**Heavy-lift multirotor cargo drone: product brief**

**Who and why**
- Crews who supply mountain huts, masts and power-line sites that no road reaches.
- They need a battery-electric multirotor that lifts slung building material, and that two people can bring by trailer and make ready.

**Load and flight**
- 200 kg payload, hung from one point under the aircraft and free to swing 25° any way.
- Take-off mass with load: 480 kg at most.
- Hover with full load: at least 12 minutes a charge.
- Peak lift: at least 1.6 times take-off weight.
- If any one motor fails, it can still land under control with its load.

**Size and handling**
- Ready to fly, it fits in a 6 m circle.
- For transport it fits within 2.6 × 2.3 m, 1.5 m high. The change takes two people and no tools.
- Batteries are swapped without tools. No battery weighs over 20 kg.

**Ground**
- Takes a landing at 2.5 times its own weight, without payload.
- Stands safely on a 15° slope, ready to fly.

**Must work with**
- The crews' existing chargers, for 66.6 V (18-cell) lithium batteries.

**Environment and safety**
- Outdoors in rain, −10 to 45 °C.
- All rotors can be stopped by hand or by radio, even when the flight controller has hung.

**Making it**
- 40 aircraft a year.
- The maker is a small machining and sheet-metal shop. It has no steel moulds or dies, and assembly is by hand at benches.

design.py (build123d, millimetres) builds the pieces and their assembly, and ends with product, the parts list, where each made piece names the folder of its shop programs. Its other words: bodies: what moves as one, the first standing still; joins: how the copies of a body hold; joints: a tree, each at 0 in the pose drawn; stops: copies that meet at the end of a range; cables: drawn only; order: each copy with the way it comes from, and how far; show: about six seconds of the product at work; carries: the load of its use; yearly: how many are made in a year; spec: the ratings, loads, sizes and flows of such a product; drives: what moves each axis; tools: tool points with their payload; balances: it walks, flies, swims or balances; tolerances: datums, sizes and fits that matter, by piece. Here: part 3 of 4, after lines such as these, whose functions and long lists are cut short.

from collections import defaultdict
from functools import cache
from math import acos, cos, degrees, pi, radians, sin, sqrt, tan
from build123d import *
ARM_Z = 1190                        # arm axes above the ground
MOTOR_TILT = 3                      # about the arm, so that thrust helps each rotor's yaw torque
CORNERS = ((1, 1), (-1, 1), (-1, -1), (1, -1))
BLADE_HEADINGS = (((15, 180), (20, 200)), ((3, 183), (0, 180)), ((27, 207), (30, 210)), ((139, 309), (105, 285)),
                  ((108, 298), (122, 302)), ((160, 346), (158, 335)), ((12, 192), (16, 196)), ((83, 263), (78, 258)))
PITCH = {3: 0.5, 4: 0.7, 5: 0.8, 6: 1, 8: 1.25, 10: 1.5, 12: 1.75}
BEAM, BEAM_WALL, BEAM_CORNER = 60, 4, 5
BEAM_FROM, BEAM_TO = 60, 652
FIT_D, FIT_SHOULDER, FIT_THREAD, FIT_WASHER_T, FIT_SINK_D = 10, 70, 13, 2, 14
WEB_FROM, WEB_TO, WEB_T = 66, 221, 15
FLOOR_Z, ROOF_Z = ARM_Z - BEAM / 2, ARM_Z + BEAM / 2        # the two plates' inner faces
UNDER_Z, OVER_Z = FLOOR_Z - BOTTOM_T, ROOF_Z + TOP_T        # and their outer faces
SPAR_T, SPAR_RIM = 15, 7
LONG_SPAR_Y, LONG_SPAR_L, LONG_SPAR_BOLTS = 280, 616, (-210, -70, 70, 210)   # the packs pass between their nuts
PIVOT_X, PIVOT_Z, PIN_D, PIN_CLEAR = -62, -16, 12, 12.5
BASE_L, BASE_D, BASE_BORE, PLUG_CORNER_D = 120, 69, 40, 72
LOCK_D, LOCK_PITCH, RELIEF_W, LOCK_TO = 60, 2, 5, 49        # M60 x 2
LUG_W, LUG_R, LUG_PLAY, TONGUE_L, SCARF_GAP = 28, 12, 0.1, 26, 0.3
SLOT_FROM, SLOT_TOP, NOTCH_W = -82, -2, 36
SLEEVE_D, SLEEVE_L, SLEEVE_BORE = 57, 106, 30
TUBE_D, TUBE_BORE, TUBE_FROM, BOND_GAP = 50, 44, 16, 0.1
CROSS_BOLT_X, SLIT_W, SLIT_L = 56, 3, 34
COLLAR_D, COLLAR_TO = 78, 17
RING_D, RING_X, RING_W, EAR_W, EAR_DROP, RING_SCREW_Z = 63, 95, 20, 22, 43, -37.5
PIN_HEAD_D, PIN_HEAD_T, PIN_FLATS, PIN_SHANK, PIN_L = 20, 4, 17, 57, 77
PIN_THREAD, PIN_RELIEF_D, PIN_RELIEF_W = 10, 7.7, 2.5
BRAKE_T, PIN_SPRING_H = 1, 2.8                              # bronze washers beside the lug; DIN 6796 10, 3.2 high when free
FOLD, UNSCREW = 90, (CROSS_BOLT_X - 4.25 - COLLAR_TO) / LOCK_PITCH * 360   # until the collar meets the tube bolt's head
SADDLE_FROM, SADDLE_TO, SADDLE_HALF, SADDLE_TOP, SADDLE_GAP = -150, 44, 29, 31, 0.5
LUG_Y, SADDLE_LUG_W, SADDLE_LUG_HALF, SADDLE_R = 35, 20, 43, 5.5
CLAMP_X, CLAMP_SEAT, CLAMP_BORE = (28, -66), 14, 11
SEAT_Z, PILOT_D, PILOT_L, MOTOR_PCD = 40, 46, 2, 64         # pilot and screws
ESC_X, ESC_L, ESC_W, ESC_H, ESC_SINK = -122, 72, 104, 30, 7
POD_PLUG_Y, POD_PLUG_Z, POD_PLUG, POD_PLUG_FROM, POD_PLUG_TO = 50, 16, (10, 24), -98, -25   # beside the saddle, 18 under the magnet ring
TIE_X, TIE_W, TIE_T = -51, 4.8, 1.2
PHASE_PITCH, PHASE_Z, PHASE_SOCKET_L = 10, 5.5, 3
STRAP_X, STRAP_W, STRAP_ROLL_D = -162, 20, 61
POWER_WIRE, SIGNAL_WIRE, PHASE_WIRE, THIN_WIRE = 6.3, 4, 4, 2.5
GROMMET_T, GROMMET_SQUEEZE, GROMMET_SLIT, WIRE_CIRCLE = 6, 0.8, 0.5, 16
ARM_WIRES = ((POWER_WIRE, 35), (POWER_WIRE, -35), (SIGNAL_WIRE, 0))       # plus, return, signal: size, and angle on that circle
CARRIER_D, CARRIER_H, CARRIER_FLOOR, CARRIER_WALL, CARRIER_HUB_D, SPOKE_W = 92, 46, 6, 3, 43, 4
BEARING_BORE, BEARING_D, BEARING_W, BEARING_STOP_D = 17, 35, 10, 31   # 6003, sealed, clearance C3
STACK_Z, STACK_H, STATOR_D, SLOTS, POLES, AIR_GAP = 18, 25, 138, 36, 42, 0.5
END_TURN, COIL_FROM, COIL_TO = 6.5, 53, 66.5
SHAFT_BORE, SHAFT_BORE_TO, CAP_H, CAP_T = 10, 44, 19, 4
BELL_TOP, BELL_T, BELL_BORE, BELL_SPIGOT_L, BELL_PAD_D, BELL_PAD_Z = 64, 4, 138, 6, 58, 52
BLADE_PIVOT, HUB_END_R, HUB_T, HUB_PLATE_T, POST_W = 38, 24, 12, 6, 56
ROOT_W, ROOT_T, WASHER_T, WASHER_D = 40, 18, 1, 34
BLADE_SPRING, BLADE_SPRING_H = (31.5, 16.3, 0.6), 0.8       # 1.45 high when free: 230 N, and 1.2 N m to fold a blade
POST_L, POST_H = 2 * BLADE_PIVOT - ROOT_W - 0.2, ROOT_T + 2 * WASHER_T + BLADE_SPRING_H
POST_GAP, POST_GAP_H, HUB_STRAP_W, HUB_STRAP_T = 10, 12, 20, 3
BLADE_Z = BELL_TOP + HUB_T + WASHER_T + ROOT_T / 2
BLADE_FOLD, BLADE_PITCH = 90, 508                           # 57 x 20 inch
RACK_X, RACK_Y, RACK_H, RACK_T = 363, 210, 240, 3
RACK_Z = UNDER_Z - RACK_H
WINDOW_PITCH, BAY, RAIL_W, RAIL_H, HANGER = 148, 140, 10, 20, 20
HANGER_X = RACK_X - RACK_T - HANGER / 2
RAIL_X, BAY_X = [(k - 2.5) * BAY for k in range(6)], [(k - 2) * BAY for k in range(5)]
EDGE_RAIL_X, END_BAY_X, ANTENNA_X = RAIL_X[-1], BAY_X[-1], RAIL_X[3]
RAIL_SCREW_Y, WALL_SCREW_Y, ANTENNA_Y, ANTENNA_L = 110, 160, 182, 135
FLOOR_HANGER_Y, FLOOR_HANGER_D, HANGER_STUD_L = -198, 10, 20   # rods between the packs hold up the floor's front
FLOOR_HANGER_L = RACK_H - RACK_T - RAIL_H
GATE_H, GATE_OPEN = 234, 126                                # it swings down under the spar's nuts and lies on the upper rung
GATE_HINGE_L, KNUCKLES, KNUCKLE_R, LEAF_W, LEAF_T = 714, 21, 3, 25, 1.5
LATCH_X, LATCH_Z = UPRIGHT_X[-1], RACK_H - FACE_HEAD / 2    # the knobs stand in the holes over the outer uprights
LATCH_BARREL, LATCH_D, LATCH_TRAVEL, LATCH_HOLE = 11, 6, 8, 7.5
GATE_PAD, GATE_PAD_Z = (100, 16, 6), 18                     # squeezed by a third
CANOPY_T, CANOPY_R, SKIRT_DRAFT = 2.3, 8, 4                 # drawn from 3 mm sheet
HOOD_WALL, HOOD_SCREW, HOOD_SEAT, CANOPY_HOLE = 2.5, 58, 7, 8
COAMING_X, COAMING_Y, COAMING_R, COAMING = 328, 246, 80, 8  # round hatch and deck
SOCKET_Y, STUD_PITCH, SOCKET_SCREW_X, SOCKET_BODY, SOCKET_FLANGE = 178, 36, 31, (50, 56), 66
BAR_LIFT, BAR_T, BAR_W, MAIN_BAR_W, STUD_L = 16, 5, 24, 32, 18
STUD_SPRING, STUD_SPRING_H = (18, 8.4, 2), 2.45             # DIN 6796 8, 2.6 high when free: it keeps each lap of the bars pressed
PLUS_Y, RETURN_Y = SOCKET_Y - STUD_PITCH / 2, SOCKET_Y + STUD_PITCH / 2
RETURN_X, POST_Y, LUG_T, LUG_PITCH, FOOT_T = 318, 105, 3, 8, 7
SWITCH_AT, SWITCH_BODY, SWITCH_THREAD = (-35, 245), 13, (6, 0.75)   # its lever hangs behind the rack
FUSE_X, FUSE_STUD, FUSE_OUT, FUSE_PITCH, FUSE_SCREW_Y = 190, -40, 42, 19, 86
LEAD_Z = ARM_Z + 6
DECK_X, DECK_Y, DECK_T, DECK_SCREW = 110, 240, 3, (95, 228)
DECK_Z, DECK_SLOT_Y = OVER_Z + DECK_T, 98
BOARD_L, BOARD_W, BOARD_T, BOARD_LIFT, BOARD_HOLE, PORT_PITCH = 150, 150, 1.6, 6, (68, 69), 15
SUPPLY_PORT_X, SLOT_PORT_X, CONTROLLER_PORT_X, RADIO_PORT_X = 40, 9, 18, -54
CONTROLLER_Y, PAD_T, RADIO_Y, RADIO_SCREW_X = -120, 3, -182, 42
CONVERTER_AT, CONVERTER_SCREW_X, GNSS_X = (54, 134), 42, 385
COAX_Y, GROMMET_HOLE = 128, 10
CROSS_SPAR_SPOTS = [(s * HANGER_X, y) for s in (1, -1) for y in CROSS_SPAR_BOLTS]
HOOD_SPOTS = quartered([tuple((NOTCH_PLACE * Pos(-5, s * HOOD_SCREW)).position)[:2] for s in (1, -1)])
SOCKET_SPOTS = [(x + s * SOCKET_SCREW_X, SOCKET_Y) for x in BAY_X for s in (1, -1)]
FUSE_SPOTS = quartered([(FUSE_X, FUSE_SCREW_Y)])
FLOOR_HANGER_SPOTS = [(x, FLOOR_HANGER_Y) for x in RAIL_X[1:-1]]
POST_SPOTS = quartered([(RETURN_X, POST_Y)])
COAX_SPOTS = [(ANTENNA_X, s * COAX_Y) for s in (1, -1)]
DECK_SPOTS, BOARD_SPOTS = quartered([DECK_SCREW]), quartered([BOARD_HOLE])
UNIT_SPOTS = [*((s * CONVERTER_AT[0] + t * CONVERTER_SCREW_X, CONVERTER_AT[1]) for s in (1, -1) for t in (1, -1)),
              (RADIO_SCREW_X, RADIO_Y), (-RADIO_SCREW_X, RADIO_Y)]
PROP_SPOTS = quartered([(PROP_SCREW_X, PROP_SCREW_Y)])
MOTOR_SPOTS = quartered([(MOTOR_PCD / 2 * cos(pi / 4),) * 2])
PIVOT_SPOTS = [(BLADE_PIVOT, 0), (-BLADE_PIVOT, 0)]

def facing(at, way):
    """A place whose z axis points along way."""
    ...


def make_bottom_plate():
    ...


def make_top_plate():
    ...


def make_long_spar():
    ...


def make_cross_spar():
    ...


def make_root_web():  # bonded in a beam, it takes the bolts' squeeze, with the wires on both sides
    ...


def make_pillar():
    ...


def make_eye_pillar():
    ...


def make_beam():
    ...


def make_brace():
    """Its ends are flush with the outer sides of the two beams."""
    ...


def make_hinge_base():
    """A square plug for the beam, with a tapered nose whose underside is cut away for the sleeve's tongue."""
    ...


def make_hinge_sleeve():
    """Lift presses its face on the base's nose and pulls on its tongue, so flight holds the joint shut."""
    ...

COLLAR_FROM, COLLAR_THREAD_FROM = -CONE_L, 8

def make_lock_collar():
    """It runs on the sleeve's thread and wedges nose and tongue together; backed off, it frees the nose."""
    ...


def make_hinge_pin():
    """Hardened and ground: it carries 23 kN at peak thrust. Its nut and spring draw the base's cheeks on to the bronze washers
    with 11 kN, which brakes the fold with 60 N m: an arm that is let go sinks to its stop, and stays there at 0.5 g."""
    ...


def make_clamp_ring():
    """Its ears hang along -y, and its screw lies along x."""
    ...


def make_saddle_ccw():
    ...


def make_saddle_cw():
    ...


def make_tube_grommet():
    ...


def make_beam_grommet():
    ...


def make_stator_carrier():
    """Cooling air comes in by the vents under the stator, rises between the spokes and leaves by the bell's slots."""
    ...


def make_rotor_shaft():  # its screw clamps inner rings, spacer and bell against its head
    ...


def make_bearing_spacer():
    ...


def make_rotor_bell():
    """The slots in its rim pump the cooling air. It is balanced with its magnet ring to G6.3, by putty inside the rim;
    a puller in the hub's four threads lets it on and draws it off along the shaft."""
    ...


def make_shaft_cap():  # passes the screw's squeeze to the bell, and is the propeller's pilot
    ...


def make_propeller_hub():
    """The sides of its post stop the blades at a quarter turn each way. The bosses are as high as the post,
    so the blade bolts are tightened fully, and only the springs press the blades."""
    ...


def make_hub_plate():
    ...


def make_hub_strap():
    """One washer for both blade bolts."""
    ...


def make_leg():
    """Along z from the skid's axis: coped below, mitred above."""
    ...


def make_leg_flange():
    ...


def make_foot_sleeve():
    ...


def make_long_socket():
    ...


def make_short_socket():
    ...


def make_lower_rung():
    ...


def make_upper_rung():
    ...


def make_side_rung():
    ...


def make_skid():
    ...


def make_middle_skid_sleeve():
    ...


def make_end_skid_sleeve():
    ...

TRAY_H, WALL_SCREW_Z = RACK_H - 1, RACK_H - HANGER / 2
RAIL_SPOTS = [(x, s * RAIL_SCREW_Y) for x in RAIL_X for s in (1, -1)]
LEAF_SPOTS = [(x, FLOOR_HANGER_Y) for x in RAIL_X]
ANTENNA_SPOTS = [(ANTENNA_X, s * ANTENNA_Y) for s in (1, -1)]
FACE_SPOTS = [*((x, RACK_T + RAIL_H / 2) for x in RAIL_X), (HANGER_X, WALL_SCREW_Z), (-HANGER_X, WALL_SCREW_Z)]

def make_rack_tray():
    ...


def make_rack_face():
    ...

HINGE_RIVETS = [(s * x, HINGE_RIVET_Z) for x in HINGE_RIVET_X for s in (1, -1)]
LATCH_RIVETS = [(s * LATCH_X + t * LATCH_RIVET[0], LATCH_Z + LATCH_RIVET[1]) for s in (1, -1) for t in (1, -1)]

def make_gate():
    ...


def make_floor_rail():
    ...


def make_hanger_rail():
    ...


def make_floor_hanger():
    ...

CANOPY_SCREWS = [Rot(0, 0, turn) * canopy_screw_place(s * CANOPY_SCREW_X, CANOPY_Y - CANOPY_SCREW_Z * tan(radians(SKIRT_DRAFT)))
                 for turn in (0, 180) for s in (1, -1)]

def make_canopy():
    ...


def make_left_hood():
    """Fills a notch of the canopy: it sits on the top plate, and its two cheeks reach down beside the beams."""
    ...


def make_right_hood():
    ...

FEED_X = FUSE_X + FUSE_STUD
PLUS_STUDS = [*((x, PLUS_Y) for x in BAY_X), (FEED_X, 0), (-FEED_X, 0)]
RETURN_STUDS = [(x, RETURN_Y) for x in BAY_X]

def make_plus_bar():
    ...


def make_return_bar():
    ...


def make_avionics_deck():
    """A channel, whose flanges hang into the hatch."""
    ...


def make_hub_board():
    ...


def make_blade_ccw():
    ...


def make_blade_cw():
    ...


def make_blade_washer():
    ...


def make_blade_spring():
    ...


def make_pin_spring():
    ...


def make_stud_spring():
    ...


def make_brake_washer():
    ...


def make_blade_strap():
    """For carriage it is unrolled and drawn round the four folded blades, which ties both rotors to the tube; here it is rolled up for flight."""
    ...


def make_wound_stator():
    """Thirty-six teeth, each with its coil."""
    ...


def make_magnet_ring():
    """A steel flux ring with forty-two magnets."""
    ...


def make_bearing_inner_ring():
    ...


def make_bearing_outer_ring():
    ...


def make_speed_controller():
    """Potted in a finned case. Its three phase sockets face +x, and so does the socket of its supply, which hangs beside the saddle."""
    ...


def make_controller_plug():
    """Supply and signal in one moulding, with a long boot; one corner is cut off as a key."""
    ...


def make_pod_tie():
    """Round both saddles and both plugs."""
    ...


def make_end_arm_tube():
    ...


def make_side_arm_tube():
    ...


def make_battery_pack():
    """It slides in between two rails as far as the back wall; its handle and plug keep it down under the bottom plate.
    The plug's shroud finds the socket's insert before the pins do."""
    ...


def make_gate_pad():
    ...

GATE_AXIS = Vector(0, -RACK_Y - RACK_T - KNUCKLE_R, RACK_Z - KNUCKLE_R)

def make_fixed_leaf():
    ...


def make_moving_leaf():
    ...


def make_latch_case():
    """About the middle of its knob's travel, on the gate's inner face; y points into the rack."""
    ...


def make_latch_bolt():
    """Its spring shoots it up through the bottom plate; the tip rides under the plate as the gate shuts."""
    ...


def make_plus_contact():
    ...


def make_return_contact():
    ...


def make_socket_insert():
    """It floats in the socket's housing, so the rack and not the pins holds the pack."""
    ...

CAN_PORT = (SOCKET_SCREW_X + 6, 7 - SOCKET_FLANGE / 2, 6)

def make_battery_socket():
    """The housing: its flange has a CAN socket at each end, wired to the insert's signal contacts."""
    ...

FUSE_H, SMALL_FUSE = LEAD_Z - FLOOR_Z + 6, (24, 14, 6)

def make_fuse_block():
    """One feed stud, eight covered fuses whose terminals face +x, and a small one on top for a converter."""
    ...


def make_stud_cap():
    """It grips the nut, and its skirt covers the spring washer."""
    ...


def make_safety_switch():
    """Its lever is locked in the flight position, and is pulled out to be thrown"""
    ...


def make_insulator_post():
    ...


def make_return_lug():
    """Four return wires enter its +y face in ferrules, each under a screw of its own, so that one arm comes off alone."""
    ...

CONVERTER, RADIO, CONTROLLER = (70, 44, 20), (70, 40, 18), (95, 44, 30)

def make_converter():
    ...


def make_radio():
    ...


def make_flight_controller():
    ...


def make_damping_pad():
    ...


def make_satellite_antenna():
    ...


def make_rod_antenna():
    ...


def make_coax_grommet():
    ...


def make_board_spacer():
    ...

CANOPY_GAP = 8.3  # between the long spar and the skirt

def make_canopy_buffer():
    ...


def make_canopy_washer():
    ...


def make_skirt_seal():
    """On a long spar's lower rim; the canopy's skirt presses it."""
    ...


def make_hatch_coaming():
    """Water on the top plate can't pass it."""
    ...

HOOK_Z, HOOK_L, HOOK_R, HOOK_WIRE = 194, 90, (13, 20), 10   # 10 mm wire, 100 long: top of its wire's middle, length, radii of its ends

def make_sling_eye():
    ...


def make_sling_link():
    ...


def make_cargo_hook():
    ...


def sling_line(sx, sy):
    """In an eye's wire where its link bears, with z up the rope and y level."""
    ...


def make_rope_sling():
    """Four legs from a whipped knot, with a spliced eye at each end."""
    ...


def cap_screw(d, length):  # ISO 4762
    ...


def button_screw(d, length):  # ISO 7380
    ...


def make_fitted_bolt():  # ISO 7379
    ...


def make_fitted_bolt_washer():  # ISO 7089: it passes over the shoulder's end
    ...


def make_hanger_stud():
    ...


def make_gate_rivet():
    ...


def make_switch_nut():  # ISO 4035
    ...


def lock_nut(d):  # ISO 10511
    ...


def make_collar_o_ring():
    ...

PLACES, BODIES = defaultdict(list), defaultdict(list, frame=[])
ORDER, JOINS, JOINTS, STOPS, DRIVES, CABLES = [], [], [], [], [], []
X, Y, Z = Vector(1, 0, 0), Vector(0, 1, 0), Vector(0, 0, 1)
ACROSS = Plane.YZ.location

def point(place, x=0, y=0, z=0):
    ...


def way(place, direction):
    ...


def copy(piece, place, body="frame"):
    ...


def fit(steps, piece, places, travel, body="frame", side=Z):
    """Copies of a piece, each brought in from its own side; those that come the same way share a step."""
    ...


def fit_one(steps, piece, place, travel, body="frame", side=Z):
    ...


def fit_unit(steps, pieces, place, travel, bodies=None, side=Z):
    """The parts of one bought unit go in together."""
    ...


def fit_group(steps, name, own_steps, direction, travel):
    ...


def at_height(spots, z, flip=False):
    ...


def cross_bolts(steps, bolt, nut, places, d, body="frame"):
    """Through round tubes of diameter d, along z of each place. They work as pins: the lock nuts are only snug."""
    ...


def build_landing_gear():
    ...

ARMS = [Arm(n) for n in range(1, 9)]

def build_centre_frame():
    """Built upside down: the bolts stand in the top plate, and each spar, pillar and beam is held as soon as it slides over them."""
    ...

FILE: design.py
def build_rack():
    steps = []
    fit(steps, "Rack tray", [Pos(0, 0, RACK_Z)], 10)
    fit(steps, "Floor rail", [Pos(x, 0, RACK_Z + RACK_T + RAIL_H / 2) for x in RAIL_X], 260)
    fit(steps, "Hanger rail", [Pos(s * HANGER_X, 0, UNDER_Z - HANGER / 2) for s in (1, -1)], 40)
    fit(steps, "Rack screw, thread lock", at_height(RAIL_SPOTS, RACK_Z, True), 25)
    fit(steps, "Rack screw, thread lock", [facing((sx * RACK_X, sy * WALL_SCREW_Y, RACK_Z + WALL_SCREW_Z), (sx, 0, 0)) for sx, sy in CORNERS], 25)
    back = Pos(0, RACK_Y, RACK_Z) * Rot(90, 180, 0)
    fit(steps, "Rack face", [back], 30)
    fit(steps, "Rack screw, thread lock", [back * Pos(*spot, RACK_T) for spot in FACE_SPOTS], 25)
    fit(steps, "Rod antenna", at_height(ANTENNA_SPOTS, RACK_Z), 40, side=-Z)
    fit(steps, "Hanger stud, thread lock", at_height(FLOOR_HANGER_SPOTS, UNDER_Z - FLOOR_HANGER_L + HANGER_STUD_L / 2), 25)
    fit(steps, "Floor hanger", at_height(FLOOR_HANGER_SPOTS, UNDER_Z - FLOOR_HANGER_L / 2), 25)
    ORDER.extend([{"group": "rack", "steps": steps}, {"put": ["@rack"], "path": [[0, 0, -60]]}])
    fit(ORDER, "Hanger bolt, thread lock", at_height(CROSS_SPAR_SPOTS, OVER_Z), 100)
    fit(ORDER, "Rack screw, thread lock", at_height(FLOOR_HANGER_SPOTS, FLOOR_Z), 25)


def bolt_units(steps, spots, under, over):
    """Through a unit's feet and a sheet too thin to tap."""
    fit(steps, "Unit screw", at_height(spots, over + FOOT_T), 25)
    fit(steps, "Lock nut M4", at_height(spots, under, True), 15)


def build_power_bay():
    steps, bar_top = [], FLOOR_Z + BAR_LIFT + BAR_T
    plate = fit_one(steps, "Bottom plate", Pos(0, 0, UNDER_Z), 10)
    for x in BAY_X:
        fit_unit(steps, ("Battery socket", "Socket insert", "Plus contact", "Return contact"), Pos(x, SOCKET_Y, FLOOR_Z), 70)
    fit(steps, "Fuse block", [Rot(0, 0, turn) * Pos(FUSE_X, 0, FLOOR_Z) for turn in (0, 180)], 60)
    bolt_units(steps, SOCKET_SPOTS + FUSE_SPOTS, UNDER_Z, FLOOR_Z)
    fit(steps, "Safety switch", [Pos(*SWITCH_AT, FLOOR_Z)], 40)
    fit(steps, "Switch nut, thread lock", at_height([SWITCH_AT], UNDER_Z, True), 30)
    fit(steps, "Insulator post", at_height(POST_SPOTS, FLOOR_Z), 20)
    fit(steps, "Lock nut M5", at_height(POST_SPOTS, UNDER_Z, True), 15)
    for piece in ("Return bar", "Plus bar"):
        fit(steps, piece, [Pos(0, 0, FLOOR_Z + BAR_LIFT)], 60)
    fit(steps, "Return lug", [Pos(x, y, bar_top) * Rot(0, 0, 180 * (y < 0)) for x, y in POST_SPOTS], 30)
    seats = at_height(PLUS_STUDS + RETURN_STUDS, bar_top) + at_height(POST_SPOTS, bar_top + LUG_T)
    fit(steps, "Stud spring", seats, 25)
    nuts = fit(steps, "Lock nut M8", [seat * Pos(0, 0, STUD_SPRING_H) for seat in seats], 25)
    JOINS.extend([cap, nut, "press"] for cap, nut in zip(fit(steps, "Stud cap", seats, 25), nuts))
    JOINS.extend([grommet, plate, "glue"] for grommet in fit(steps, "Coax grommet", at_height(COAX_SPOTS, UNDER_Z), 20))
    return steps


def build_motor(arm, seat, body, name):
    """Each fit is pressed by the ring that it grips: the lower bearing on the shaft, then both outer rings into the carrier."""
    steps, shaft_steps, rings = [], [], ("Bearing outer ring", "Bearing inner ring")
    carrier = fit_one(steps, "Stator carrier", seat, 10, arm.name)
    stator = fit_one(steps, "Wound stator", seat, 50, arm.name)
    shaft = fit_one(shaft_steps, "Rotor shaft", seat, 10, body)
    lower, inner = fit_unit(shaft_steps, rings, seat, 90, (arm.name, body))
    fit_group(steps, name + " shaft", shaft_steps, way(seat, -Z), 90)
    fit(steps, "Bearing spacer", [seat * Pos(0, 0, CARRIER_H / 2)], 80, body)
    upper, _ = fit_unit(steps, rings, seat * Pos(0, 0, CARRIER_H - BEARING_W), 50, (arm.name, body))
    JOINS.extend([[stator, carrier, "glue"], [inner, shaft, "press"], [lower, carrier, "press"], [upper, carrier, "press"]])
    fit_group(ORDER, name + " stator", steps, way(seat, Z), 40)
    fit(ORDER, "Motor screw, thread lock", [seat * Pos(*spot, CARRIER_FLOOR) for spot in MOTOR_SPOTS], 70, arm.name)
    return stator


def build_rotor(arm, level):
    """level 0 is the upper rotor, 1 the lower one, which is the same turned over about the tube."""
    flip, name = 1 - 2 * level, f"{('upper', 'lower')[level]} rotor {arm.number}"
    hand = arm.hand * flip
    seat = arm.pod * Rot(180 * level + hand * MOTOR_TILT, 0, 0) * Pos(0, 0, SEAT_Z)
    headings = BLADE_HEADINGS[arm.number - 1][level]
    lag = flip * (headings[1] - headings[0] - 180) / 2
    turn = flip * (headings[0] - arm.heading) + lag
    rotor = seat * Rot(0, 0, turn)
    stator = build_motor(arm, seat, name, name)

    steps = []
    bell = fit_one(steps, "Rotor bell", rotor, 10, name)
    magnets = fit_one(steps, "Magnet ring", rotor, 30, name, -Z)
    JOINS.append([magnets, bell, "glue"])
    fit_group(ORDER, name + " bell", steps, way(seat, Z), 80)
    fit(ORDER, "Shaft cap", [rotor * Pos(0, 0, BELL_TOP)], 25, name)
    fit(ORDER, "Bell screw, thread lock", [rotor * Pos(0, 0, BELL_TOP + CAP_H)], 40, name)
    JOINTS.append({"name": name, "type": "hinge", "on": arm.name, "moves": name, "at": point(seat, z=CARRIER_H / 2), "axis": way(seat, Z * arm.hand)})
    DRIVES.append({"joint": name, "by": [stator, magnets], "rated": 15, "peak": 36, "speed": 15000, "brake": False})
    arm.stowed[name] = round(arm.hand * (90 - turn) % 360, 2)

    deck = rotor * Pos(0, 0, BELL_TOP + HUB_T)
    hub = fit_one(ORDER, "Propeller hub", rotor * Pos(0, 0, BELL_TOP), 30, name)
    washers = fit(ORDER, "Blade washer", [deck * Pos(*spot) for spot in PIVOT_SPOTS], 30, name)
    for k, swing in enumerate((-lag, lag)):
        joint = f"{name} blade {k + 1}"
        pivot = rotor * Rot(0, 0, 180 * k) * Pos(BLADE_PIVOT, 0, BLADE_Z)
        one = fit_one(ORDER, "Blade ccw" if hand > 0 else "Blade cw", pivot * Rot(0, 0, swing) * Rot(180 * level, 0, 0), 40, joint, Z * flip)
        ends = [-BLADE_FOLD - swing, BLADE_FOLD - swing]
        JOINTS.append({"name": joint, "type": "hinge", "on": name, "moves": joint, "at": point(pivot), "axis": way(seat, Z),
                       "range": ends, "holds_by": [washers[k], one]})
        STOPS.extend({"joint": joint, "at": end, "between": [one, hub]} for end in ends)
        arm.stowed[joint] = ends[1 - k]
    fit(ORDER, "Blade washer", [deck * Pos(*spot, WASHER_T + ROOT_T) for spot in PIVOT_SPOTS], 30, name)
    fit(ORDER, "Blade spring", [deck * Pos(*spot, POST_H - BLADE_SPRING_H) for spot in PIVOT_SPOTS], 30, name)
    fit(ORDER, "Hub plate", [deck * Pos(0, 0, POST_H)], 30, name)
    fit(ORDER, "Hub screw, thread lock", [deck * Pos(*spot, POST_H + HUB_PLATE_T) for spot in PROP_SPOTS], 60, name)
    fit(ORDER, "Hub strap", [deck * Pos(0, 0, POST_H + HUB_PLATE_T)], 30, name)
    fit(ORDER, "Blade bolt, thread lock", [deck * Pos(*spot, POST_H + HUB_PLATE_T + HUB_STRAP_T) for spot in PIVOT_SPOTS], 50, name)

def build_arm(arm):
    body, hinge, lock = arm.name, arm.hinge, f"collar {arm.number}"
    sleeve = fit_one(ORDER, "Hinge sleeve", hinge, 80, body, -Z)
    pivot = hinge * facing((PIVOT_X, BEAM / 2, PIVOT_Z), -Y)
    fit(ORDER, "Brake washer", [hinge * Pos(PIVOT_X, y, PIVOT_Z) * Rot(-90, 0, 0) for y in (LUG_W / 2, -LUG_W / 2 - BRAKE_T)], 40, side=Y)
    fit(ORDER, "Hinge pin", [pivot], 90, side=-Z)
    fit(ORDER, "Pin spring", [pivot * Pos(0, 0, BEAM)], 25)
    fit(ORDER, "Lock nut M10", [pivot * Pos(0, 0, BEAM + PIN_SPRING_H)], 25)
    drag = fit_one(ORDER, "Collar O-ring", hinge * facing((2 + RELIEF_W / 2, 0, 0), X), 120, body)
    collar = fit_one(ORDER, "Lock collar", hinge, 150, lock, X)
    band = fit_one(ORDER, "Clamp ring", hinge * Pos(RING_X, 0) * Rot(90, 90, 0), 40, body)
    carbon = fit_one(ORDER, "End arm tube" if arm.on_end else "Side arm tube", hinge * Pos(TUBE_FROM, 0), 110, body, X)
    bolt, = cross_bolts(ORDER, "Tube bolt", "Lock nut M5", [hinge * Location(Plane((CROSS_BOLT_X, 0, 0), x_dir=Z, z_dir=Y))], SLEEVE_D, body)
    fit(ORDER, "Ring screw, thread lock", [hinge * facing((RING_X, EAR_W / 2, RING_SCREW_Z), Y)], 40, body)
    JOINS.extend([[carbon, sleeve, "glue"], [band, sleeve, "clamp"]])

    halves = [arm.pod * Rot(180 * level, 0, 0) for level in (0, 1)]
    for half, hand in zip(halves, (arm.hand, -arm.hand)):
        JOINS.append([fit_one(ORDER, "Saddle ccw" if hand > 0 else "Saddle cw", half, 50, body), carbon, "clamp"])
    fit(ORDER, "Dog screw, thread lock", [half * Pos(CLAMP_X[1], 0, SADDLE_TOP) for half in halves], 25, body)
    fit(ORDER, "Saddle screw, thread lock", [half * Pos(x, LUG_Y, CLAMP_SEAT) for half in halves for x in CLAMP_X], 70, body)
    JOINS.append([fit_one(ORDER, "Tube grommet", arm.pod * Pos(SADDLE_TO - GROMMET_T, 0) * ACROSS, 25, body), carbon, "press"])
    for half in halves:
        _, plug = fit_unit(ORDER, ("Speed controller", "Controller plug"), half * Pos(ESC_X, 0, SADDLE_TOP), 50, (body, body))
    fit(ORDER, "Controller screw, thread lock", [half * Pos(ESC_X, s * LUG_Y, SADDLE_TOP + ESC_H - ESC_SINK) for half in halves for s in (1, -1)], 55, body)
    tie, strap = copy("Pod tie", arm.pod * Pos(TIE_X, 0), body), copy("Blade strap", arm.pod * Pos(STRAP_X, 0) * ACROSS, body)
    ORDER.extend([{"put": [tie], "in_place": "tied"}, {"put": [strap], "in_place": "wound"}])
    JOINS.extend([[tie, plug, "tie"], [strap, carbon, "tie"]])

    fold = {"name": f"fold {arm.number}", "type": "hinge", "on": "frame", "moves": body, "at": point(hinge, PIVOT_X, 0, PIVOT_Z),
            "axis": way(hinge, Y), "range": [0, FOLD], "after": arm.stowed, "holds_by": [collar, arm.base]}
    # The collar holds the arm open; folded, the pin's brake keeps it on its stop
    JOINTS.extend([fold, {"name": lock, "type": "screw", "on": body, "moves": lock, "at": point(hinge), "axis": way(hinge, X),
                          "pitch": LOCK_PITCH, "range": [0, UNSCREW], "holds_by": [drag, collar]}])
    STOPS.extend([{"joint": fold["name"], "at": 0, "between": [sleeve, arm.base]}, {"joint": fold["name"], "at": FOLD, "between": [sleeve, arm.beam]},
                  {"joint": lock, "at": 0, "between": [collar, arm.base]}, {"joint": lock, "at": UNSCREW, "between": [collar, bolt]}])
    arm.stowed[lock] = UNSCREW
    for level in (0, 1):
        build_rotor(arm, level)


def build_avionics():
    steps = []
    deck = fit_one(steps, "Avionics deck", Pos(0, 0, OVER_Z), 10)
    fit(steps, "Converter", [Pos(s * CONVERTER_AT[0], CONVERTER_AT[1], DECK_Z) for s in (1, -1)], 30)
    fit(steps, "Radio", [Pos(0, RADIO_Y, DECK_Z)], 30)
    bolt_units(steps, UNIT_SPOTS, OVER_Z, DECK_Z)
    fit_group(ORDER, "deck", steps, Z, 40)
    fit(ORDER, "Deck screw, thread lock", at_height(DECK_SPOTS, DECK_Z), 25)
    fit(ORDER, "Board spacer", at_height(BOARD_SPOTS, DECK_Z), 15)
    fit(ORDER, "Hub board", [Pos(0, 0, DECK_Z + BOARD_LIFT)], 30)
    fit(ORDER, "Board screw, thread lock", at_height(BOARD_SPOTS, DECK_Z + BOARD_LIFT + BOARD_T), 20)
    pad = fit_one(ORDER, "Damping pad", Pos(0, CONTROLLER_Y, DECK_Z), 30)
    controller = fit_one(ORDER, "Flight controller", Pos(0, CONTROLLER_Y, DECK_Z + PAD_T), 30)
    antennas = fit(ORDER, "Satellite antenna", [Pos(s * GNSS_X, 0, OVER_Z) for s in (1, -1)], 30)
    coaming = fit_one(ORDER, "Hatch coaming", Pos(0, 0, OVER_Z), 60)
    JOINS.extend([[pad, deck, "glue"], [controller, pad, "glue"], *([one, "Top plate-1", "glue"] for one in (*antennas, coaming))])


def close_up():
    for hood in ("Left hood", "Right hood"):
        fit(ORDER, hood, [Pos(0, 0, UNDER_Z) * Rot(0, 0, turn) for turn in (0, 180)], 90)
    fit(ORDER, "Hood screw, thread lock", at_height(HOOD_SPOTS, OVER_Z + HOOD_SEAT), 40)
    lines = [Pos(0, 0, UNDER_Z) * place for place in CANOPY_SCREWS]
    buffers = fit(ORDER, "Canopy buffer", [p * Pos(0, 0, -CANOPY_T - CANOPY_GAP) for p in lines], 20)
    JOINS.extend([buffer, f"Long spar-{k // 2 + 1}", "glue"] for k, buffer in enumerate(buffers))
    seals = fit(ORDER, "Skirt seal", [Rot(0, 0, turn) * Pos(0, LONG_SPAR_Y + SPAR_T / 2, FLOOR_Z) for turn in (0, 180)], 20, side=Y)
    JOINS.extend([seal, f"Long spar-{k + 1}", "glue"] for k, seal in enumerate(seals))
    fit(ORDER, "Canopy", [Pos(0, 0, UNDER_Z)], 160)
    fit(ORDER, "Canopy washer", lines, 20)
    fit(ORDER, "Canopy screw, locking patch", [p * Pos(0, 0, 1.2) for p in lines], 40)
    # The rack stands empty between flights; the aircraft flies only with all five packs
    packs = [copy("Battery pack", Pos(x, 0, RACK_Z + RACK_T)) for x in BAY_X]
    ORDER.append({"put": packs, "path": [[0, -620, 0], [0, 0, -400], [0, -1800, 0]]})  # carried in under the arms


def hang_gate():
    """It drops open on a piano hinge when its two spring bolts are pulled down."""
    steps, place = [], Pos(0, -RACK_Y, RACK_Z) * Rot(90, 0, 0)
    gate = fit_one(steps, "Gate", place, 10, "gate")
    fit_unit(steps, ("Fixed leaf", "Moving leaf"), Pos(GATE_AXIS), 40, ("frame", "gate"), -Y)
    latches = {f"latch {k}": Pos(s * LATCH_X, -RACK_Y, RACK_Z + LATCH_Z) for k, s in ((1, 1), (2, -1))}
    for name, at in latches.items():
        case, bolt = copy("Latch case", at, "gate"), copy("Latch bolt", at, name)
        steps.append({"put": [case, bolt], "path": [[0, 0, -LATCH_TRAVEL / 2], [0, 30, 0]]})  # the knob passes through the middle of its hole
        JOINTS.append({"name": name, "type": "slide", "on": "gate", "moves": name, "at": point(at, y=LATCH_BARREL / 2), "axis": [0, 0, -1],
                       "range": [0, LATCH_TRAVEL], "holds_by": [case, bolt]})
        STOPS.extend({"joint": name, "at": end, "between": [bolt, case]} for end in (0, LATCH_TRAVEL))
    fit(steps, "Gate rivet", [place * Pos(*spot, RACK_T + LEAF_T) for spot in HINGE_RIVETS] + [place * Pos(*spot, RACK_T) for spot in LATCH_RIVETS], 20, "gate")
    JOINS.extend([foam, gate, "glue"] for foam in fit(steps, "Gate pad", [place * Pos(x, GATE_PAD_Z) for x in BAY_X], 10, "gate", -Z))
    ORDER.extend([{"group": "gate", "steps": steps}, {"put": ["@gate"], "path": [[0, 0, -5.5], [0, -50, 0]]}])
    fit(ORDER, "Rack screw, thread lock", at_height(LEAF_SPOTS, RACK_Z - LEAF_T, True), 25)
    JOINTS.insert(-len(latches), {"name": "gate", "type": "hinge", "on": "frame", "moves": "gate", "at": list(GATE_AXIS), "axis": [1, 0, 0],
                                  "range": [0, GATE_OPEN], "after": dict.fromkeys(latches, LATCH_TRAVEL), "holds_by": [bolt, "Bottom plate-1"]})
    STOPS.extend([{"joint": "gate", "at": 0, "between": [gate, "Rack tray-1"]}, {"joint": "gate", "at": GATE_OPEN, "between": [gate, "Upper rung-2"]}])


def hang_sling():
    sling = copy("Rope sling", Pos())
    fit(ORDER, "Cargo hook", [Pos(0, 0, HOOK_Z) * Rot(0, 0, 90)], 20, "hook", -Z)
    ORDER.append({"put": [sling], "in_place": "threaded"})  # its eyes are spliced through the links and the hook
    JOINS.extend([sling, link, "linked"] for link in BODIES["frame"] if link.startswith("Sling link"))
    JOINTS.append({"name": "hook", "type": "ball", "on": "frame", "moves": "hook", "at": [0, 0, HOOK_Z], "axis": [0, 0, 1],
                   "range": {"tilt": [-25, 25], "lean": [-25, 25], "turn": [-15, 15]}, "slack": True})


build_landing_gear()
build_centre_frame()
build_rack()
for each in ARMS:
    build_arm(each)
build_avionics()
close_up()
hang_gate()
hang_sling()


# ================================================================ Wiring
# Rails
#   Battery, 54 to 75.6 V: five packs > sockets > plus bar > two fuse blocks, 125 A a motor; back by four lugs and the return bar.
#     Each pack has its own fuse, thermistor, precharge and power key; no switch lies in the common path, so no one part can stop all motors.
#     Hover with 200 kg (430 kg in all), at the motors' catalogue 8.6 g/W less the coaxial loss of 14 %, takes 58 kW for 14 minutes:
#     870 A at 66.6 V and 1075 A at 54 V. That is 215 A a pack at most (500 A lasting; socket 400 A), and 270 A if one has tripped.
#     Peak, 3 s: 16 x 36 N m at 2500 rpm and 88 % is 2570 A, or 515 A a pack. Each leg of a bar (32 x 5) carries half: 3.4 A/mm2 in hover.
#   12 V, 5 A, twice: a 5 A fuse on each fuse block > converter > hub board, joined there by diodes.
# Loads
#   16 motors, 54 to 67 A in that hover and 160 A at peak. They then give 3.1 kW, a sixth over their lasting 2.7 kW, for the length of one charge.
#     Each has three plugged phase leads from its own speed controller (70 A lasting, 200 A for 3 s, sensorless; no brake or encoder), which has
#     an 8 AWG silicone plus and return wire through its arm, and a five-core lead (pulse, CAN pair, two grounds) from the hub board.
#   Flight controller, 12 V 0.4 A, with two satellite antennas: it makes all sixteen pulses itself, and its watchdog ends them if it hangs.
#     Two latched leads join it to the hub board, one for the upper rotors and one for the lower, each with eight pulses, a CAN bus and 12 V.
#     Eight upper rotors (4.7 kN) carry the laden aircraft (4.2 kN); on the lower eight it can still be brought down.
#   Radio, 12 V 0.7 A, with two rod antennas: a lead from the hub board, and one to the flight controller.
#   The packs report charge, cell voltages, current and temperature by their plugs' signal pins, on a CAN lead from socket to socket to the hub board.
# Stop
#   The safety switch behind the rack, or the radio's two cut outputs, short all sixteen pulses on the hub board, whatever the flight controller
#   does; a speed controller without pulses stops its motor. An open lead or a reset cuts nothing.
PORT_Z = DECK_Z + BOARD_LIFT + BOARD_T + 2
# Lanes of the plus, return and signal wire: through the hinge (y, z), and along the pod into the plug (z)
LANES = (((9.8, 6), POD_PLUG_Z + 7), ((3.3, 6), POD_PLUG_Z - 7), ((2.1, 11.4), POD_PLUG_Z))
SLACK = ((291, -27), (356, 11), (421, -27), (486, 11))  # station and rise of two waves in the beam: 45 mm, of which the fold takes 35


def spot(at, direction, place=Pos(), body="frame"):
    return [body, point(place, *at), way(place, Vector(direction).normalized())]


def cable(d, colour, *through):
    CABLES.append({"d": d, "finish": f"{colour} rubber", "through": list(through)})


def mirrored(sx, sy, *spots):
    return [spot((sx * x, sy * y, z), (sx * u, sy * v, w)) for (x, y, z), (u, v, w) in spots]


def wire_rotor(arm, level):
    side, half = 1 - 2 * level, arm.pod * Rot(180 * level, 0, 0)
    k = 2 * (not arm.on_end) + (side * arm.sx * arm.sy > 0)  # of the four that leave by this corner
    fuse_y, port_y = (k + 0.5) * FUSE_PITCH, (k + 0.5) * PORT_PITCH
    starts = (mirrored(arm.sx, arm.sy, ((FUSE_X + FUSE_OUT, fuse_y, LEAD_Z), X), ((295 - 8 * k, 115, LEAD_Z + 11), (0.15, 1, 0))),
              mirrored(arm.sx, arm.sy, ((RETURN_X + (1.5 - k) * LUG_PITCH, POST_Y + 26, LEAD_Z), Y)),
              mirrored(arm.sx, arm.sy, ((BOARD_L / 2 - 2, port_y, PORT_Z), X), ((DECK_X + 15, port_y, PORT_Z), X),
                       ((270 - 4 * k, 115 + 5 * k, ARM_Z + 21), (1, 0.7, 0))))
    for (d, angle), colour, start, ((y, z), pod_z) in zip(ARM_WIRES, ("red", "black", "black"), starts, LANES):
        held_y, held_z, mouth = WIRE_CIRCLE * cos(radians(angle)), WIRE_CIRCLE * sin(radians(angle)), SADDLE_TO + 3
        cable(d, colour, *start,
              *[spot((along, side * held_y, held_z), X, arm.root) for along in (BEAM_FROM - 10, WEB_TO + 5)],
              *[spot((along, side * y, z + rise), X, arm.root) for along, rise in SLACK],
              spot((-BASE_L - 10, side * y, z), X, arm.hinge), spot((SLOT_FROM, side * y, z), X, arm.hinge),
              spot((TUBE_FROM, side * y, z), X, arm.hinge, arm.name), spot((mouth, held_y, held_z), X, half, arm.name),
              spot((mouth + 20, (held_y + POD_PLUG_Y) / 2, (held_z + pod_z) / 2), (0, POD_PLUG_Y - held_y, pod_z - held_z), half, arm.name),
              spot((mouth, POD_PLUG_Y, pod_z), -X, half, arm.name), spot((POD_PLUG_TO, POD_PLUG_Y, pod_z), -X, half, arm.name))
    seat = half * Rot(arm.hand * side * MOTOR_TILT, 0, 0) * Pos(0, 0, SEAT_Z)
    for phase in (-1, 0, 1):
        coil = seat * Rot(0, 0, 180 - phase * 360 / SLOTS)
        cable(PHASE_WIRE, "#d8641e", spot((ESC_X + ESC_L / 2 + PHASE_SOCKET_L, PHASE_PITCH * phase, SADDLE_TOP + PHASE_Z), X, half, arm.name),
              spot(((COIL_FROM + COIL_TO) / 2 + 2, 0, STACK_Z - END_TURN), (-0.3, 0, 1), coil, arm.name))


def wire_avionics():
    bar_top, unit_z, edge = FLOOR_Z + BAR_LIFT + BAR_T, DECK_Z + 11, BOARD_W / 2 - 2
    (converter_x, converter_y), converter_half = CONVERTER_AT, CONVERTER[1] / 2
    fuse_z, beside_deck = FLOOR_Z + FUSE_H + SMALL_FUSE[2] / 2, DECK_X + 18
    for s in (1, -1):
        cable(THIN_WIRE, "red", *mirrored(s, 1, ((converter_x + 10, converter_y + converter_half, unit_z), Y), ((DECK_X - 10, converter_y + 40, unit_z), X),
                                          ((FEED_X, converter_y, fuse_z + 8), (0, -1, -0.3)), ((FEED_X, 30, fuse_z), -Y), ((FUSE_X - SMALL_FUSE[0] / 2, 0, fuse_z), X)))
        cable(THIN_WIRE, "black", *mirrored(s, 1, ((converter_x - 10, converter_y + converter_half, unit_z), Y), ((DECK_X - 10, RETURN_Y, unit_z), X),
                                            ((beside_deck - 5, RETURN_Y, DECK_Z - 12), -Z), ((BAY - 9.5, RETURN_Y, bar_top + 2), (1, 0, -1.5))))
        cable(SIGNAL_WIRE, "black", *mirrored(s, 1, ((SUPPLY_PORT_X, converter_y - converter_half, PORT_Z), -Y), ((SUPPLY_PORT_X, edge, PORT_Z), -Y)))
        cable(THIN_WIRE, "black", *mirrored(s, 1, ((GNSS_X - 25, 0, OVER_Z + 9), -X), ((COAMING_X + 4, -3, OVER_Z + COAMING + 4), (-1, -0.2, 0.1)),
                                            ((220, -60, DECK_Z + 20), (-1, -0.6, 0)), ((CONTROLLER[0] / 2, CONTROLLER_Y, DECK_Z + 20), -X)))
        x, y = ANTENNA_X, RADIO_Y + 13 * s
        under_deck = [spot((x + 20, -110, ARM_Z + 4), (-0.3, 1, 0)), spot((x, COAX_Y - 35, ARM_Z + 4), Y)] if s > 0 else []
        cable(THIN_WIRE, "black", spot((RADIO[0] / 2, y, unit_z), X), spot((DECK_X + 4, y, unit_z), X),
              spot((beside_deck, y + 6, DECK_Z - 12), (0, 0.3, -1)), spot((DECK_X + 2, y + 24, ARM_Z + 6), (-1, 1, -0.3)), *under_deck,
              spot((x, s * COAX_Y, FLOOR_Z + 6), -Z), spot((x, s * COAX_Y, UNDER_Z - 4), -Z),
              spot((x, s * ANTENNA_Y, UNDER_Z - 55), -Z), spot((x, s * ANTENNA_Y, RACK_Z + RACK_T + RAIL_H), -Z))
        cable(6, "black", *mirrored(s, 1, ((CONTROLLER_PORT_X, CONTROLLER_Y + CONTROLLER[1] / 2, PORT_Z + 1), Y), ((CONTROLLER_PORT_X, -edge, PORT_Z + 1), Y)))
    cable(SIGNAL_WIRE, "black", spot((0, RADIO_Y + RADIO[1] / 2, unit_z), Y), spot((0, CONTROLLER_Y - CONTROLLER[1] / 2, unit_z), Y))
    cable(SIGNAL_WIRE, "black", spot((RADIO_PORT_X, -edge, PORT_Z), -Y), spot((RADIO_PORT_X - 2, RADIO_Y + 35, unit_z), -Y),
          spot((-RADIO[0] / 2, RADIO_Y + 13, unit_z), X))
    switch_x, switch_y = SWITCH_AT
    cable(SIGNAL_WIRE, "black", spot((-SLOT_PORT_X, edge, PORT_Z), Y), spot((-SLOT_PORT_X, DECK_SLOT_Y, OVER_Z), (0, 0.4, -1)),
          spot((switch_x, PLUS_Y - 15, ARM_Z + 8), Y), spot((switch_x, RETURN_Y + 20, ARM_Z + 8), Y), spot((switch_x, switch_y, FLOOR_Z + SWITCH_BODY), -Z))
    flange, can_y, can_z = CAN_PORT[0], SOCKET_Y + CAN_PORT[1], FLOOR_Z + CAN_PORT[2]
    cable(SIGNAL_WIRE, "black", spot((SLOT_PORT_X, edge, PORT_Z), Y), spot((SLOT_PORT_X, DECK_SLOT_Y, OVER_Z), (0, 0.4, -1)),
          spot((SOCKET_SCREW_X - 4, 112, FLOOR_Z + 28), (0.2, 0.2, -1)), spot((SOCKET_SCREW_X, can_y - 7, can_z), Y))
    for a, b in zip(BAY_X, BAY_X[1:]):
        cable(SIGNAL_WIRE, "black", spot((a + flange, can_y, can_z), X), spot((b - flange, can_y, can_z), X))


for each in ARMS:
    wire_rotor(each, 0)
    wire_rotor(each, 1)
wire_avionics()


# ================================================================ The product
ALU_6061, ALU_7075, ALU_5052, STAINLESS = "aluminium 6061-T6", "aluminium 7075-T6", "aluminium 5052-H32", "stainless steel 420"
MOTOR = "frameless brushless outrunner motor, stator 138 x 25, 36 slots, 42 poles, 45 rpm/V, 69 V 2700 W, sensorless"
CONTROLLER_UNIT = "potted motor speed controller 25-80 V, 70 A, 200 A peak, CAN, IPX6, with keyed plug and phase sockets"
SOCKET = "floating blind-mate battery socket 80 V, 10 mm contacts, 400 A for 10 min, four signal contacts, M8 studs"
LIFTING_POINT = "lifting eye nut DIN 582 M12 with oval link, 340 kg, 240 kg slanting in the ring's plane"
GATE_HINGE, GATE_LATCH = "piano hinge 50 x 1.5 x 714", "spring bolt latch, 6 mm bolt, 8 mm travel, 10 N"
FITTED_BOLT = "shoulder screw ISO 7379 10 x 70, M8, class 12.9, zinc flake"
BLACK, POWDER = "#1e1f22 anodised", "#1c1d20 paint"


def made(folder, material, finish=BLACK, **more):
    return {"folder": folder, "material": material, "finish": finish, **more}


def bought(name, finish, material, grams, **more):
    return {"bought": name, "finish": finish, "material": material, "grams": grams, **more}


def thread(male, d, start, end, pitch=None):
    return {"male": male, "d": d, "pitch": pitch or PITCH[d], "from": list(start), "to": list(end)}


def stud_threads(spots, longer=0):
    return [thread(True, 8, (*spot, BAR_LIFT), (*spot, BAR_LIFT + STUD_L + longer)) for spot in spots]


FITTED_THREAD = [thread(True, 8, (0, 0, -FIT_SHOULDER), (0, 0, -FIT_SHOULDER - FIT_THREAD))]
PAYLOAD_KG, RUN = 200, 1080
ROPE_WAY = Vector(way(sling_line(1, 1), -Z))
PEAK_THRUST = (590, 350)  # N, of an upper rotor and of the lower one in its wake
ROTORS = [drive["joint"] for drive in DRIVES]
STOWED = {joint: value + 2 * RUN * (joint in ROTORS) for arm in ARMS for joint, value in arm.stowed.items()}

if __name__ == "__main__":
    assembly = Compound(children=[
        *[at * make_bottom_plate() for at in PLACES["Bottom plate"]],  # Bottom plate
        *[at * make_top_plate() for at in PLACES["Top plate"]],  # Top plate
        *[at * make_long_spar() for at in PLACES["Long spar"]],  # Long spar
        *[at * make_cross_spar() for at in PLACES["Cross spar"]],  # Cross spar
        *[at * make_pillar() for at in PLACES["Pillar"]],  # Pillar
        *[at * make_eye_pillar() for at in PLACES["Eye pillar"]],  # Eye pillar
        *[at * make_beam() for at in PLACES["Beam"]],  # Beam
        *[at * make_root_web() for at in PLACES["Root web"]],  # Root web
        *[at * make_brace() for at in PLACES["Brace"]],  # Brace
        *[at * make_hinge_base() for at in PLACES["Hinge base"]],  # Hinge base
        *[at * make_hinge_sleeve() for at in PLACES["Hinge sleeve"]],  # Hinge sleeve
        *[at * make_lock_collar() for at in PLACES["Lock collar"]],  # Lock collar
        *[at * make_hinge_pin() for at in PLACES["Hinge pin"]],  # Hinge pin
        *[at * make_clamp_ring() for at in PLACES["Clamp ring"]],  # Clamp ring
        *[at * make_saddle_ccw() for at in PLACES["Saddle ccw"]],  # Saddle ccw
        *[at * make_saddle_cw() for at in PLACES["Saddle cw"]],  # Saddle cw
        *[at * make_stator_carrier() for at in PLACES["Stator carrier"]],  # Stator carrier
        *[at * make_rotor_shaft() for at in PLACES["Rotor shaft"]],  # Rotor shaft
        *[at * make_bearing_spacer() for at in PLACES["Bearing spacer"]],  # Bearing spacer
        *[at * make_shaft_cap() for at in PLACES["Shaft cap"]],  # Shaft cap
        *[at * make_rotor_bell() for at in PLACES["Rotor bell"]],  # Rotor bell
        *[at * make_propeller_hub() for at in PLACES["Propeller hub"]],  # Propeller hub
        *[at * make_hub_plate() for at in PLACES["Hub plate"]],  # Hub plate
        *[at * make_hub_strap() for at in PLACES["Hub strap"]],  # Hub strap
        *[at * make_leg() for at in PLACES["Leg"]],  # Leg
        *[at * make_leg_flange() for at in PLACES["Leg flange"]],  # Leg flange
        *[at * make_foot_sleeve() for at in PLACES["Foot sleeve"]],  # Foot sleeve
        *[at * make_long_socket() for at in PLACES["Long socket"]],  # Long socket
        *[at * make_short_socket() for at in PLACES["Short socket"]],  # Short socket
        *[at * make_lower_rung() for at in PLACES["Lower rung"]],  # Lower rung
        *[at * make_upper_rung() for at in PLACES["Upper rung"]],  # Upper rung
        *[at * make_side_rung() for at in PLACES["Side rung"]],  # Side rung
        *[at * make_side_rung() for at in PLACES["Red side rung"]],  # Red side rung
        *[at * make_skid() for at in PLACES["Skid"]],  # Skid
        *[at * make_middle_skid_sleeve() for at in PLACES["Middle skid sleeve"]],  # Middle skid sleeve
        *[at * make_end_skid_sleeve() for at in PLACES["End skid sleeve"]],  # End skid sleeve
        *[at * make_tube_grommet() for at in PLACES["Tube grommet"]],  # Tube grommet
        *[at * make_beam_grommet() for at in PLACES["Beam grommet"]],  # Beam grommet
        *[at * make_rack_tray() for at in PLACES["Rack tray"]],  # Rack tray
        *[at * make_rack_face() for at in PLACES["Rack face"]],  # Rack face
        *[at * make_gate() for at in PLACES["Gate"]],  # Gate
        *[at * make_floor_rail() for at in PLACES["Floor rail"]],  # Floor rail
        *[at * make_hanger_rail() for at in PLACES["Hanger rail"]],  # Hanger rail
        *[at * make_floor_hanger() for at in PLACES["Floor hanger"]],  # Floor hanger
        *[at * make_canopy() for at in PLACES["Canopy"]],  # Canopy
        *[at * make_left_hood() for at in PLACES["Left hood"]],  # Left hood
        *[at * make_right_hood() for at in PLACES["Right hood"]],  # Right hood
        *[at * make_plus_bar() for at in PLACES["Plus bar"]],  # Plus bar
        *[at * make_return_bar() for at in PLACES["Return bar"]],  # Return bar
        *[at * make_avionics_deck() for at in PLACES["Avionics deck"]],  # Avionics deck
        *[at * make_hub_board() for at in PLACES["Hub board"]],  # Hub board
        *[at * make_blade_ccw() for at in PLACES["Blade ccw"]],  # Blade ccw
        *[at * make_blade_cw() for at in PLACES["Blade cw"]],  # Blade cw
        *[at * make_blade_washer() for at in PLACES["Blade washer"]],  # Blade washer
        *[at * make_blade_spring() for at in PLACES["Blade spring"]],  # Blade spring
        *[at * make_blade_strap() for at in PLACES["Blade strap"]],  # Blade strap
        *[at * make_wound_stator() for at in PLACES["Wound stator"]],  # Wound stator
        *[at * make_magnet_ring() for at in PLACES["Magnet ring"]],  # Magnet ring
        *[at * make_bearing_inner_ring() for at in PLACES["Bearing inner ring"]],  # Bearing inner ring
        *[at * make_bearing_outer_ring() for at in PLACES["Bearing outer ring"]],  # Bearing outer ring
        *[at * make_speed_controller() for at in PLACES["Speed controller"]],  # Speed controller
        *[at * make_controller_plug() for at in PLACES["Controller plug"]],  # Controller plug
        *[at * make_pod_tie() for at in PLACES["Pod tie"]],  # Pod tie
        *[at * make_end_arm_tube() for at in PLACES["End arm tube"]],  # End arm tube
        *[at * make_side_arm_tube() for at in PLACES["Side arm tube"]],  # Side arm tube
        *[at * make_battery_pack() for at in PLACES["Battery pack"]],  # Battery pack
        *[at * make_battery_socket() for at in PLACES["Battery socket"]],  # Battery socket
        *[at * make_socket_insert() for at in PLACES["Socket insert"]],  # Socket insert
        *[at * make_plus_contact() for at in PLACES["Plus contact"]],  # Plus contact
        *[at * make_return_contact() for at in PLACES["Return contact"]],  # Return contact
        *[at * make_fuse_block() for at in PLACES["Fuse block"]],  # Fuse block
        *[at * make_stud_cap() for at in PLACES["Stud cap"]],  # Stud cap
        *[at * make_safety_switch() for at in PLACES["Safety switch"]],  # Safety switch
        *[at * make_insulator_post() for at in PLACES["Insulator post"]],  # Insulator post
        *[at * make_return_lug() for at in PLACES["Return lug"]],  # Return lug
        *[at * make_converter() for at in PLACES["Converter"]],  # Converter
        *[at * make_radio() for at in PLACES["Radio"]],  # Radio
        *[at * make_flight_controller() for at in PLACES["Flight controller"]],  # Flight controller
        *[at * make_damping_pad() for at in PLACES["Damping pad"]],  # Damping pad
        *[at * make_satellite_antenna() for at in PLACES["Satellite antenna"]],  # Satellite antenna
        *[at * make_rod_antenna() for at in PLACES["Rod antenna"]],  # Rod antenna
        *[at * make_coax_grommet() for at in PLACES["Coax grommet"]],  # Coax grommet
        *[at * make_board_spacer() for at in PLACES["Board spacer"]],  # Board spacer
        *[at * make_canopy_buffer() for at in PLACES["Canopy buffer"]],  # Canopy buffer
        *[at * make_canopy_washer() for at in PLACES["Canopy washer"]],  # Canopy washer
        *[at * make_skirt_seal() for at in PLACES["Skirt seal"]],  # Skirt seal
        *[at * make_hatch_coaming() for at in PLACES["Hatch coaming"]],  # Hatch coaming
        *[at * make_sling_eye() for at in PLACES["Sling eye, thread lock"]],  # Sling eye, thread lock
        *[at * make_sling_link() for at in PLACES["Sling link"]],  # Sling link
        *[at * make_rope_sling() for at in PLACES["Rope sling"]],  # Rope sling
        *[at * make_cargo_hook() for at in PLACES["Cargo hook"]],  # Cargo hook
        *[at * make_gate_pad() for at in PLACES["Gate pad"]],  # Gate pad
        *[at * make_fixed_leaf() for at in PLACES["Fixed leaf"]],  # Fixed leaf
        *[at * make_moving_leaf() for at in PLACES["Moving leaf"]],  # Moving leaf
        *[at * make_latch_case() for at in PLACES["Latch case"]],  # Latch case
        *[at * make_latch_bolt() for at in PLACES["Latch bolt"]],  # Latch bolt
        *[at * make_gate_rivet() for at in PLACES["Gate rivet"]],  # Gate rivet
        *[at * make_collar_o_ring() for at in PLACES["Collar O-ring"]],  # Collar O-ring
        *[at * make_brake_washer() for at in PLACES["Brake washer"]],  # Brake washer
        *[at * make_pin_spring() for at in PLACES["Pin spring"]],  # Pin spring
        *[at * make_stud_spring() for at in PLACES["Stud spring"]],  # Stud spring
        *[at * make_fitted_bolt() for at in PLACES["Frame bolt"]],  # Frame bolt
        *[at * make_fitted_bolt_washer() for at in PLACES["Frame washer"]],  # Frame washer
        *[at * make_fitted_bolt() for at in PLACES["Leg root bolt, thread lock"]],  # Leg root bolt, thread lock
        *[at * cap_screw(12, 80) for at in PLACES["Eye bolt"]],  # Eye bolt
        *[at * cap_screw(8, 80) for at in PLACES["Leg bolt, thread lock"]],  # Leg bolt, thread lock
        *[at * cap_screw(6, 80) for at in PLACES["Spar bolt"]],  # Spar bolt
        *[at * cap_screw(6, 80) for at in PLACES["Hanger bolt, thread lock"]],  # Hanger bolt, thread lock
        *[at * make_hanger_stud() for at in PLACES["Hanger stud, thread lock"]],  # Hanger stud, thread lock
        *[at * button_screw(6, 12) for at in PLACES["Base screw, thread lock"]],  # Base screw, thread lock
        *[at * button_screw(6, 16) for at in PLACES["Brace screw, thread lock"]],  # Brace screw, thread lock
        *[at * button_screw(5, 50) for at in PLACES["Rung bolt"]],  # Rung bolt

        *[at * button_screw(5, 55) for at in PLACES["Skid bolt"]],  # Skid bolt
        *[at * cap_screw(5, 65) for at in PLACES["Tube bolt"]],  # Tube bolt
        *[at * cap_screw(5, 20) for at in PLACES["Ring screw, thread lock"]],  # Ring screw, thread lock
        *[at * cap_screw(6, 30) for at in PLACES["Saddle screw, thread lock"]],  # Saddle screw, thread lock
        *[at * button_screw(5, 10) for at in PLACES["Dog screw, thread lock"]],  # Dog screw, thread lock
        *[at * cap_screw(5, 35) for at in PLACES["Controller screw, thread lock"]],  # Controller screw, thread lock
        *[at * cap_screw(6, 16) for at in PLACES["Motor screw, thread lock"]],  # Motor screw, thread lock
        *[at * cap_screw(8, 25) for at in PLACES["Bell screw, thread lock"]],  # Bell screw, thread lock
        *[at * cap_screw(5, 50) for at in PLACES["Hub screw, thread lock"]],  # Hub screw, thread lock
        *[at * button_screw(8, 40) for at in PLACES["Blade bolt, thread lock"]],  # Blade bolt, thread lock
        *[at * button_screw(5, 12) for at in PLACES["Rack screw, thread lock"]],  # Rack screw, thread lock
        *[at * button_screw(4, 16) for at in PLACES["Unit screw"]],  # Unit screw
        *[at * button_screw(4, 8) for at in PLACES["Deck screw, thread lock"]],  # Deck screw, thread lock
        *[at * button_screw(3, 6) for at in PLACES["Board screw, thread lock"]],  # Board screw, thread lock
        *[at * button_screw(4, 12) for at in PLACES["Hood screw, thread lock"]],  # Hood screw, thread lock
        *[at * button_screw(5, 25) for at in PLACES["Canopy screw, locking patch"]],  # Canopy screw, locking patch
        *[at * lock_nut(4) for at in PLACES["Lock nut M4"]],  # Lock nut M4
        *[at * lock_nut(5) for at in PLACES["Lock nut M5"]],  # Lock nut M5
        *[at * lock_nut(6) for at in PLACES["Lock nut M6"]],  # Lock nut M6
        *[at * lock_nut(8) for at in PLACES["Lock nut M8"]],  # Lock nut M8
        *[at * lock_nut(10) for at in PLACES["Lock nut M10"]],  # Lock nut M10
        *[at * make_switch_nut() for at in PLACES["Switch nut, thread lock"]],  # Switch nut, thread lock
    ])

product = {
    "name": "Heavy-lift multirotor cargo drone",
    "yearly": 40,
    "pieces": {
        "Bottom plate": made("bottom_plate", ALU_7075),
        "Top plate": made("top_plate", ALU_7075),
        "Long spar": made("long_spar", ALU_6061),
        "Cross spar": made("cross_spar", ALU_6061),
        "Pillar": made("pillar", ALU_6061),
        "Eye pillar": made("eye_pillar", ALU_6061),
        "Beam": made("beam", ALU_6061),
        "Root web": made("root_web", ALU_6061),
        "Brace": made("brace", ALU_7075),
        "Hinge base": made("hinge_base", ALU_7075),
        "Hinge sleeve": made("hinge_sleeve", ALU_7075, threads=[thread(True, LOCK_D, (2 + RELIEF_W, 0, 0), (LOCK_TO, 0, 0), LOCK_PITCH)]),
        "Lock collar": made("lock_collar", ALU_7075, threads=[thread(False, LOCK_D, (COLLAR_THREAD_FROM, 0, 0), (COLLAR_TO, 0, 0), LOCK_PITCH)]),
        "Hinge pin": made("hinge_pin", STAINLESS, "stainless steel", threads=[thread(True, PIN_THREAD, (0, 0, PIN_SHANK + PIN_RELIEF_W), (0, 0, PIN_L))]),
        "Clamp ring": made("clamp_ring", ALU_6061),
        "Saddle ccw": made("saddle_ccw", ALU_6061),
        "Saddle cw": made("saddle_cw", ALU_6061),
        "Stator carrier": made("stator_carrier", ALU_6061),
        "Rotor shaft": made("rotor_shaft", STAINLESS, "stainless steel"),
        "Bearing spacer": made("bearing_spacer", ALU_6061),
        "Shaft cap": made("shaft_cap", ALU_7075),
        "Rotor bell": made("rotor_bell", ALU_6061),
        "Propeller hub": made("propeller_hub", ALU_7075),
        "Hub plate": made("hub_plate", ALU_7075),
        "Hub strap": made("hub_strap", ALU_7075),
        "Leg": made("leg", ALU_6061, POWDER),
        "Leg flange": made("leg_flange", ALU_6061, POWDER),
        "Foot sleeve": made("foot_sleeve", ALU_6061, POWDER),
        "Long socket": made("long_socket", ALU_6061, POWDER),
        "Short socket": made("short_socket", ALU_6061, POWDER),
        "Lower rung": made("lower_rung", ALU_6061),
        "Upper rung": made("upper_rung", ALU_6061),
        "Side rung": made("side_rung", ALU_6061),
        "Red side rung": made("side_rung", ALU_6061, "#c8283c anodised"),
        "Skid": made("skid", ALU_6061),
        "Middle skid sleeve": made("middle_skid_sleeve", "rubber EPDM", "#303236 rubber"),
        "End skid sleeve": made("end_skid_sleeve", "rubber EPDM", "#303236 rubber"),
        "Tube grommet": made("tube_grommet", "rubber EPDM", "black rubber"),
        "Beam grommet": made("beam_grommet", "rubber EPDM", "black rubber"),
        "Rack tray": made("rack_tray", ALU_5052),
        "Rack face": made("rack_face", ALU_5052),
        "Gate": made("gate", ALU_5052),
        "Floor rail": made("floor_rail", ALU_6061),
        "Hanger rail": made("hanger_rail", ALU_6061),
        "Floor hanger": made("floor_hanger", ALU_6061),
        "Canopy": made("canopy", "ASA", "#d4d8de paint"),
        "Left hood": made("left_hood", "PA12", "#33363b plastic"),
        "Right hood": made("right_hood", "PA12", "#33363b plastic"),
        "Plus bar": made("plus_bar", "copper", "#b3261e paint"),
        "Return bar": made("return_bar", "copper", POWDER),
        "Avionics deck": made("avionics_deck", ALU_5052),
        "Hub board": made("hub_board", "FR4", "green plastic"),
        "Blade ccw": bought("folding propeller blade 57 x 20 inch, anticlockwise", "#3c3f45 plastic", "carbon fibre", 250),
        "Blade cw": bought("folding propeller blade 57 x 20 inch, clockwise", "#3c3f45 plastic", "carbon fibre", 250),
        "Blade washer": bought("acetal friction washer 16.2 x 34 x 1", "black plastic", "acetal (POM)", 1),
        "Blade spring": bought("disc spring 31.5 x 16.3 x 0.6, 1.45 high, 230 N", "stainless steel", "stainless spring steel 301", 2.7),
        "Blade strap": bought("hook-and-loop strap 20 x 1000 with a sewn loop", "#1c1d20 fabric", "fabric", 10),
        "Wound stator": bought(MOTOR, "copper", "electrical steel and copper", 1200),
        "Magnet ring": bought(MOTOR, "#1c1d20 paint", "steel and neodymium", 500),
        "Bearing inner ring": {"bought": "BEARING 6003"},
        "Bearing outer ring": {"bought": "BEARING 6003"},
        "Speed controller": bought(CONTROLLER_UNIT, "#26282c paint", "aluminium", 435),
        "Controller plug": bought(CONTROLLER_UNIT, "black plastic", "PA6-GF30 V0", 35),
        "Pod tie": bought("cable tie 4.8 x 370, for outdoors", "black plastic", "PA6", 2),
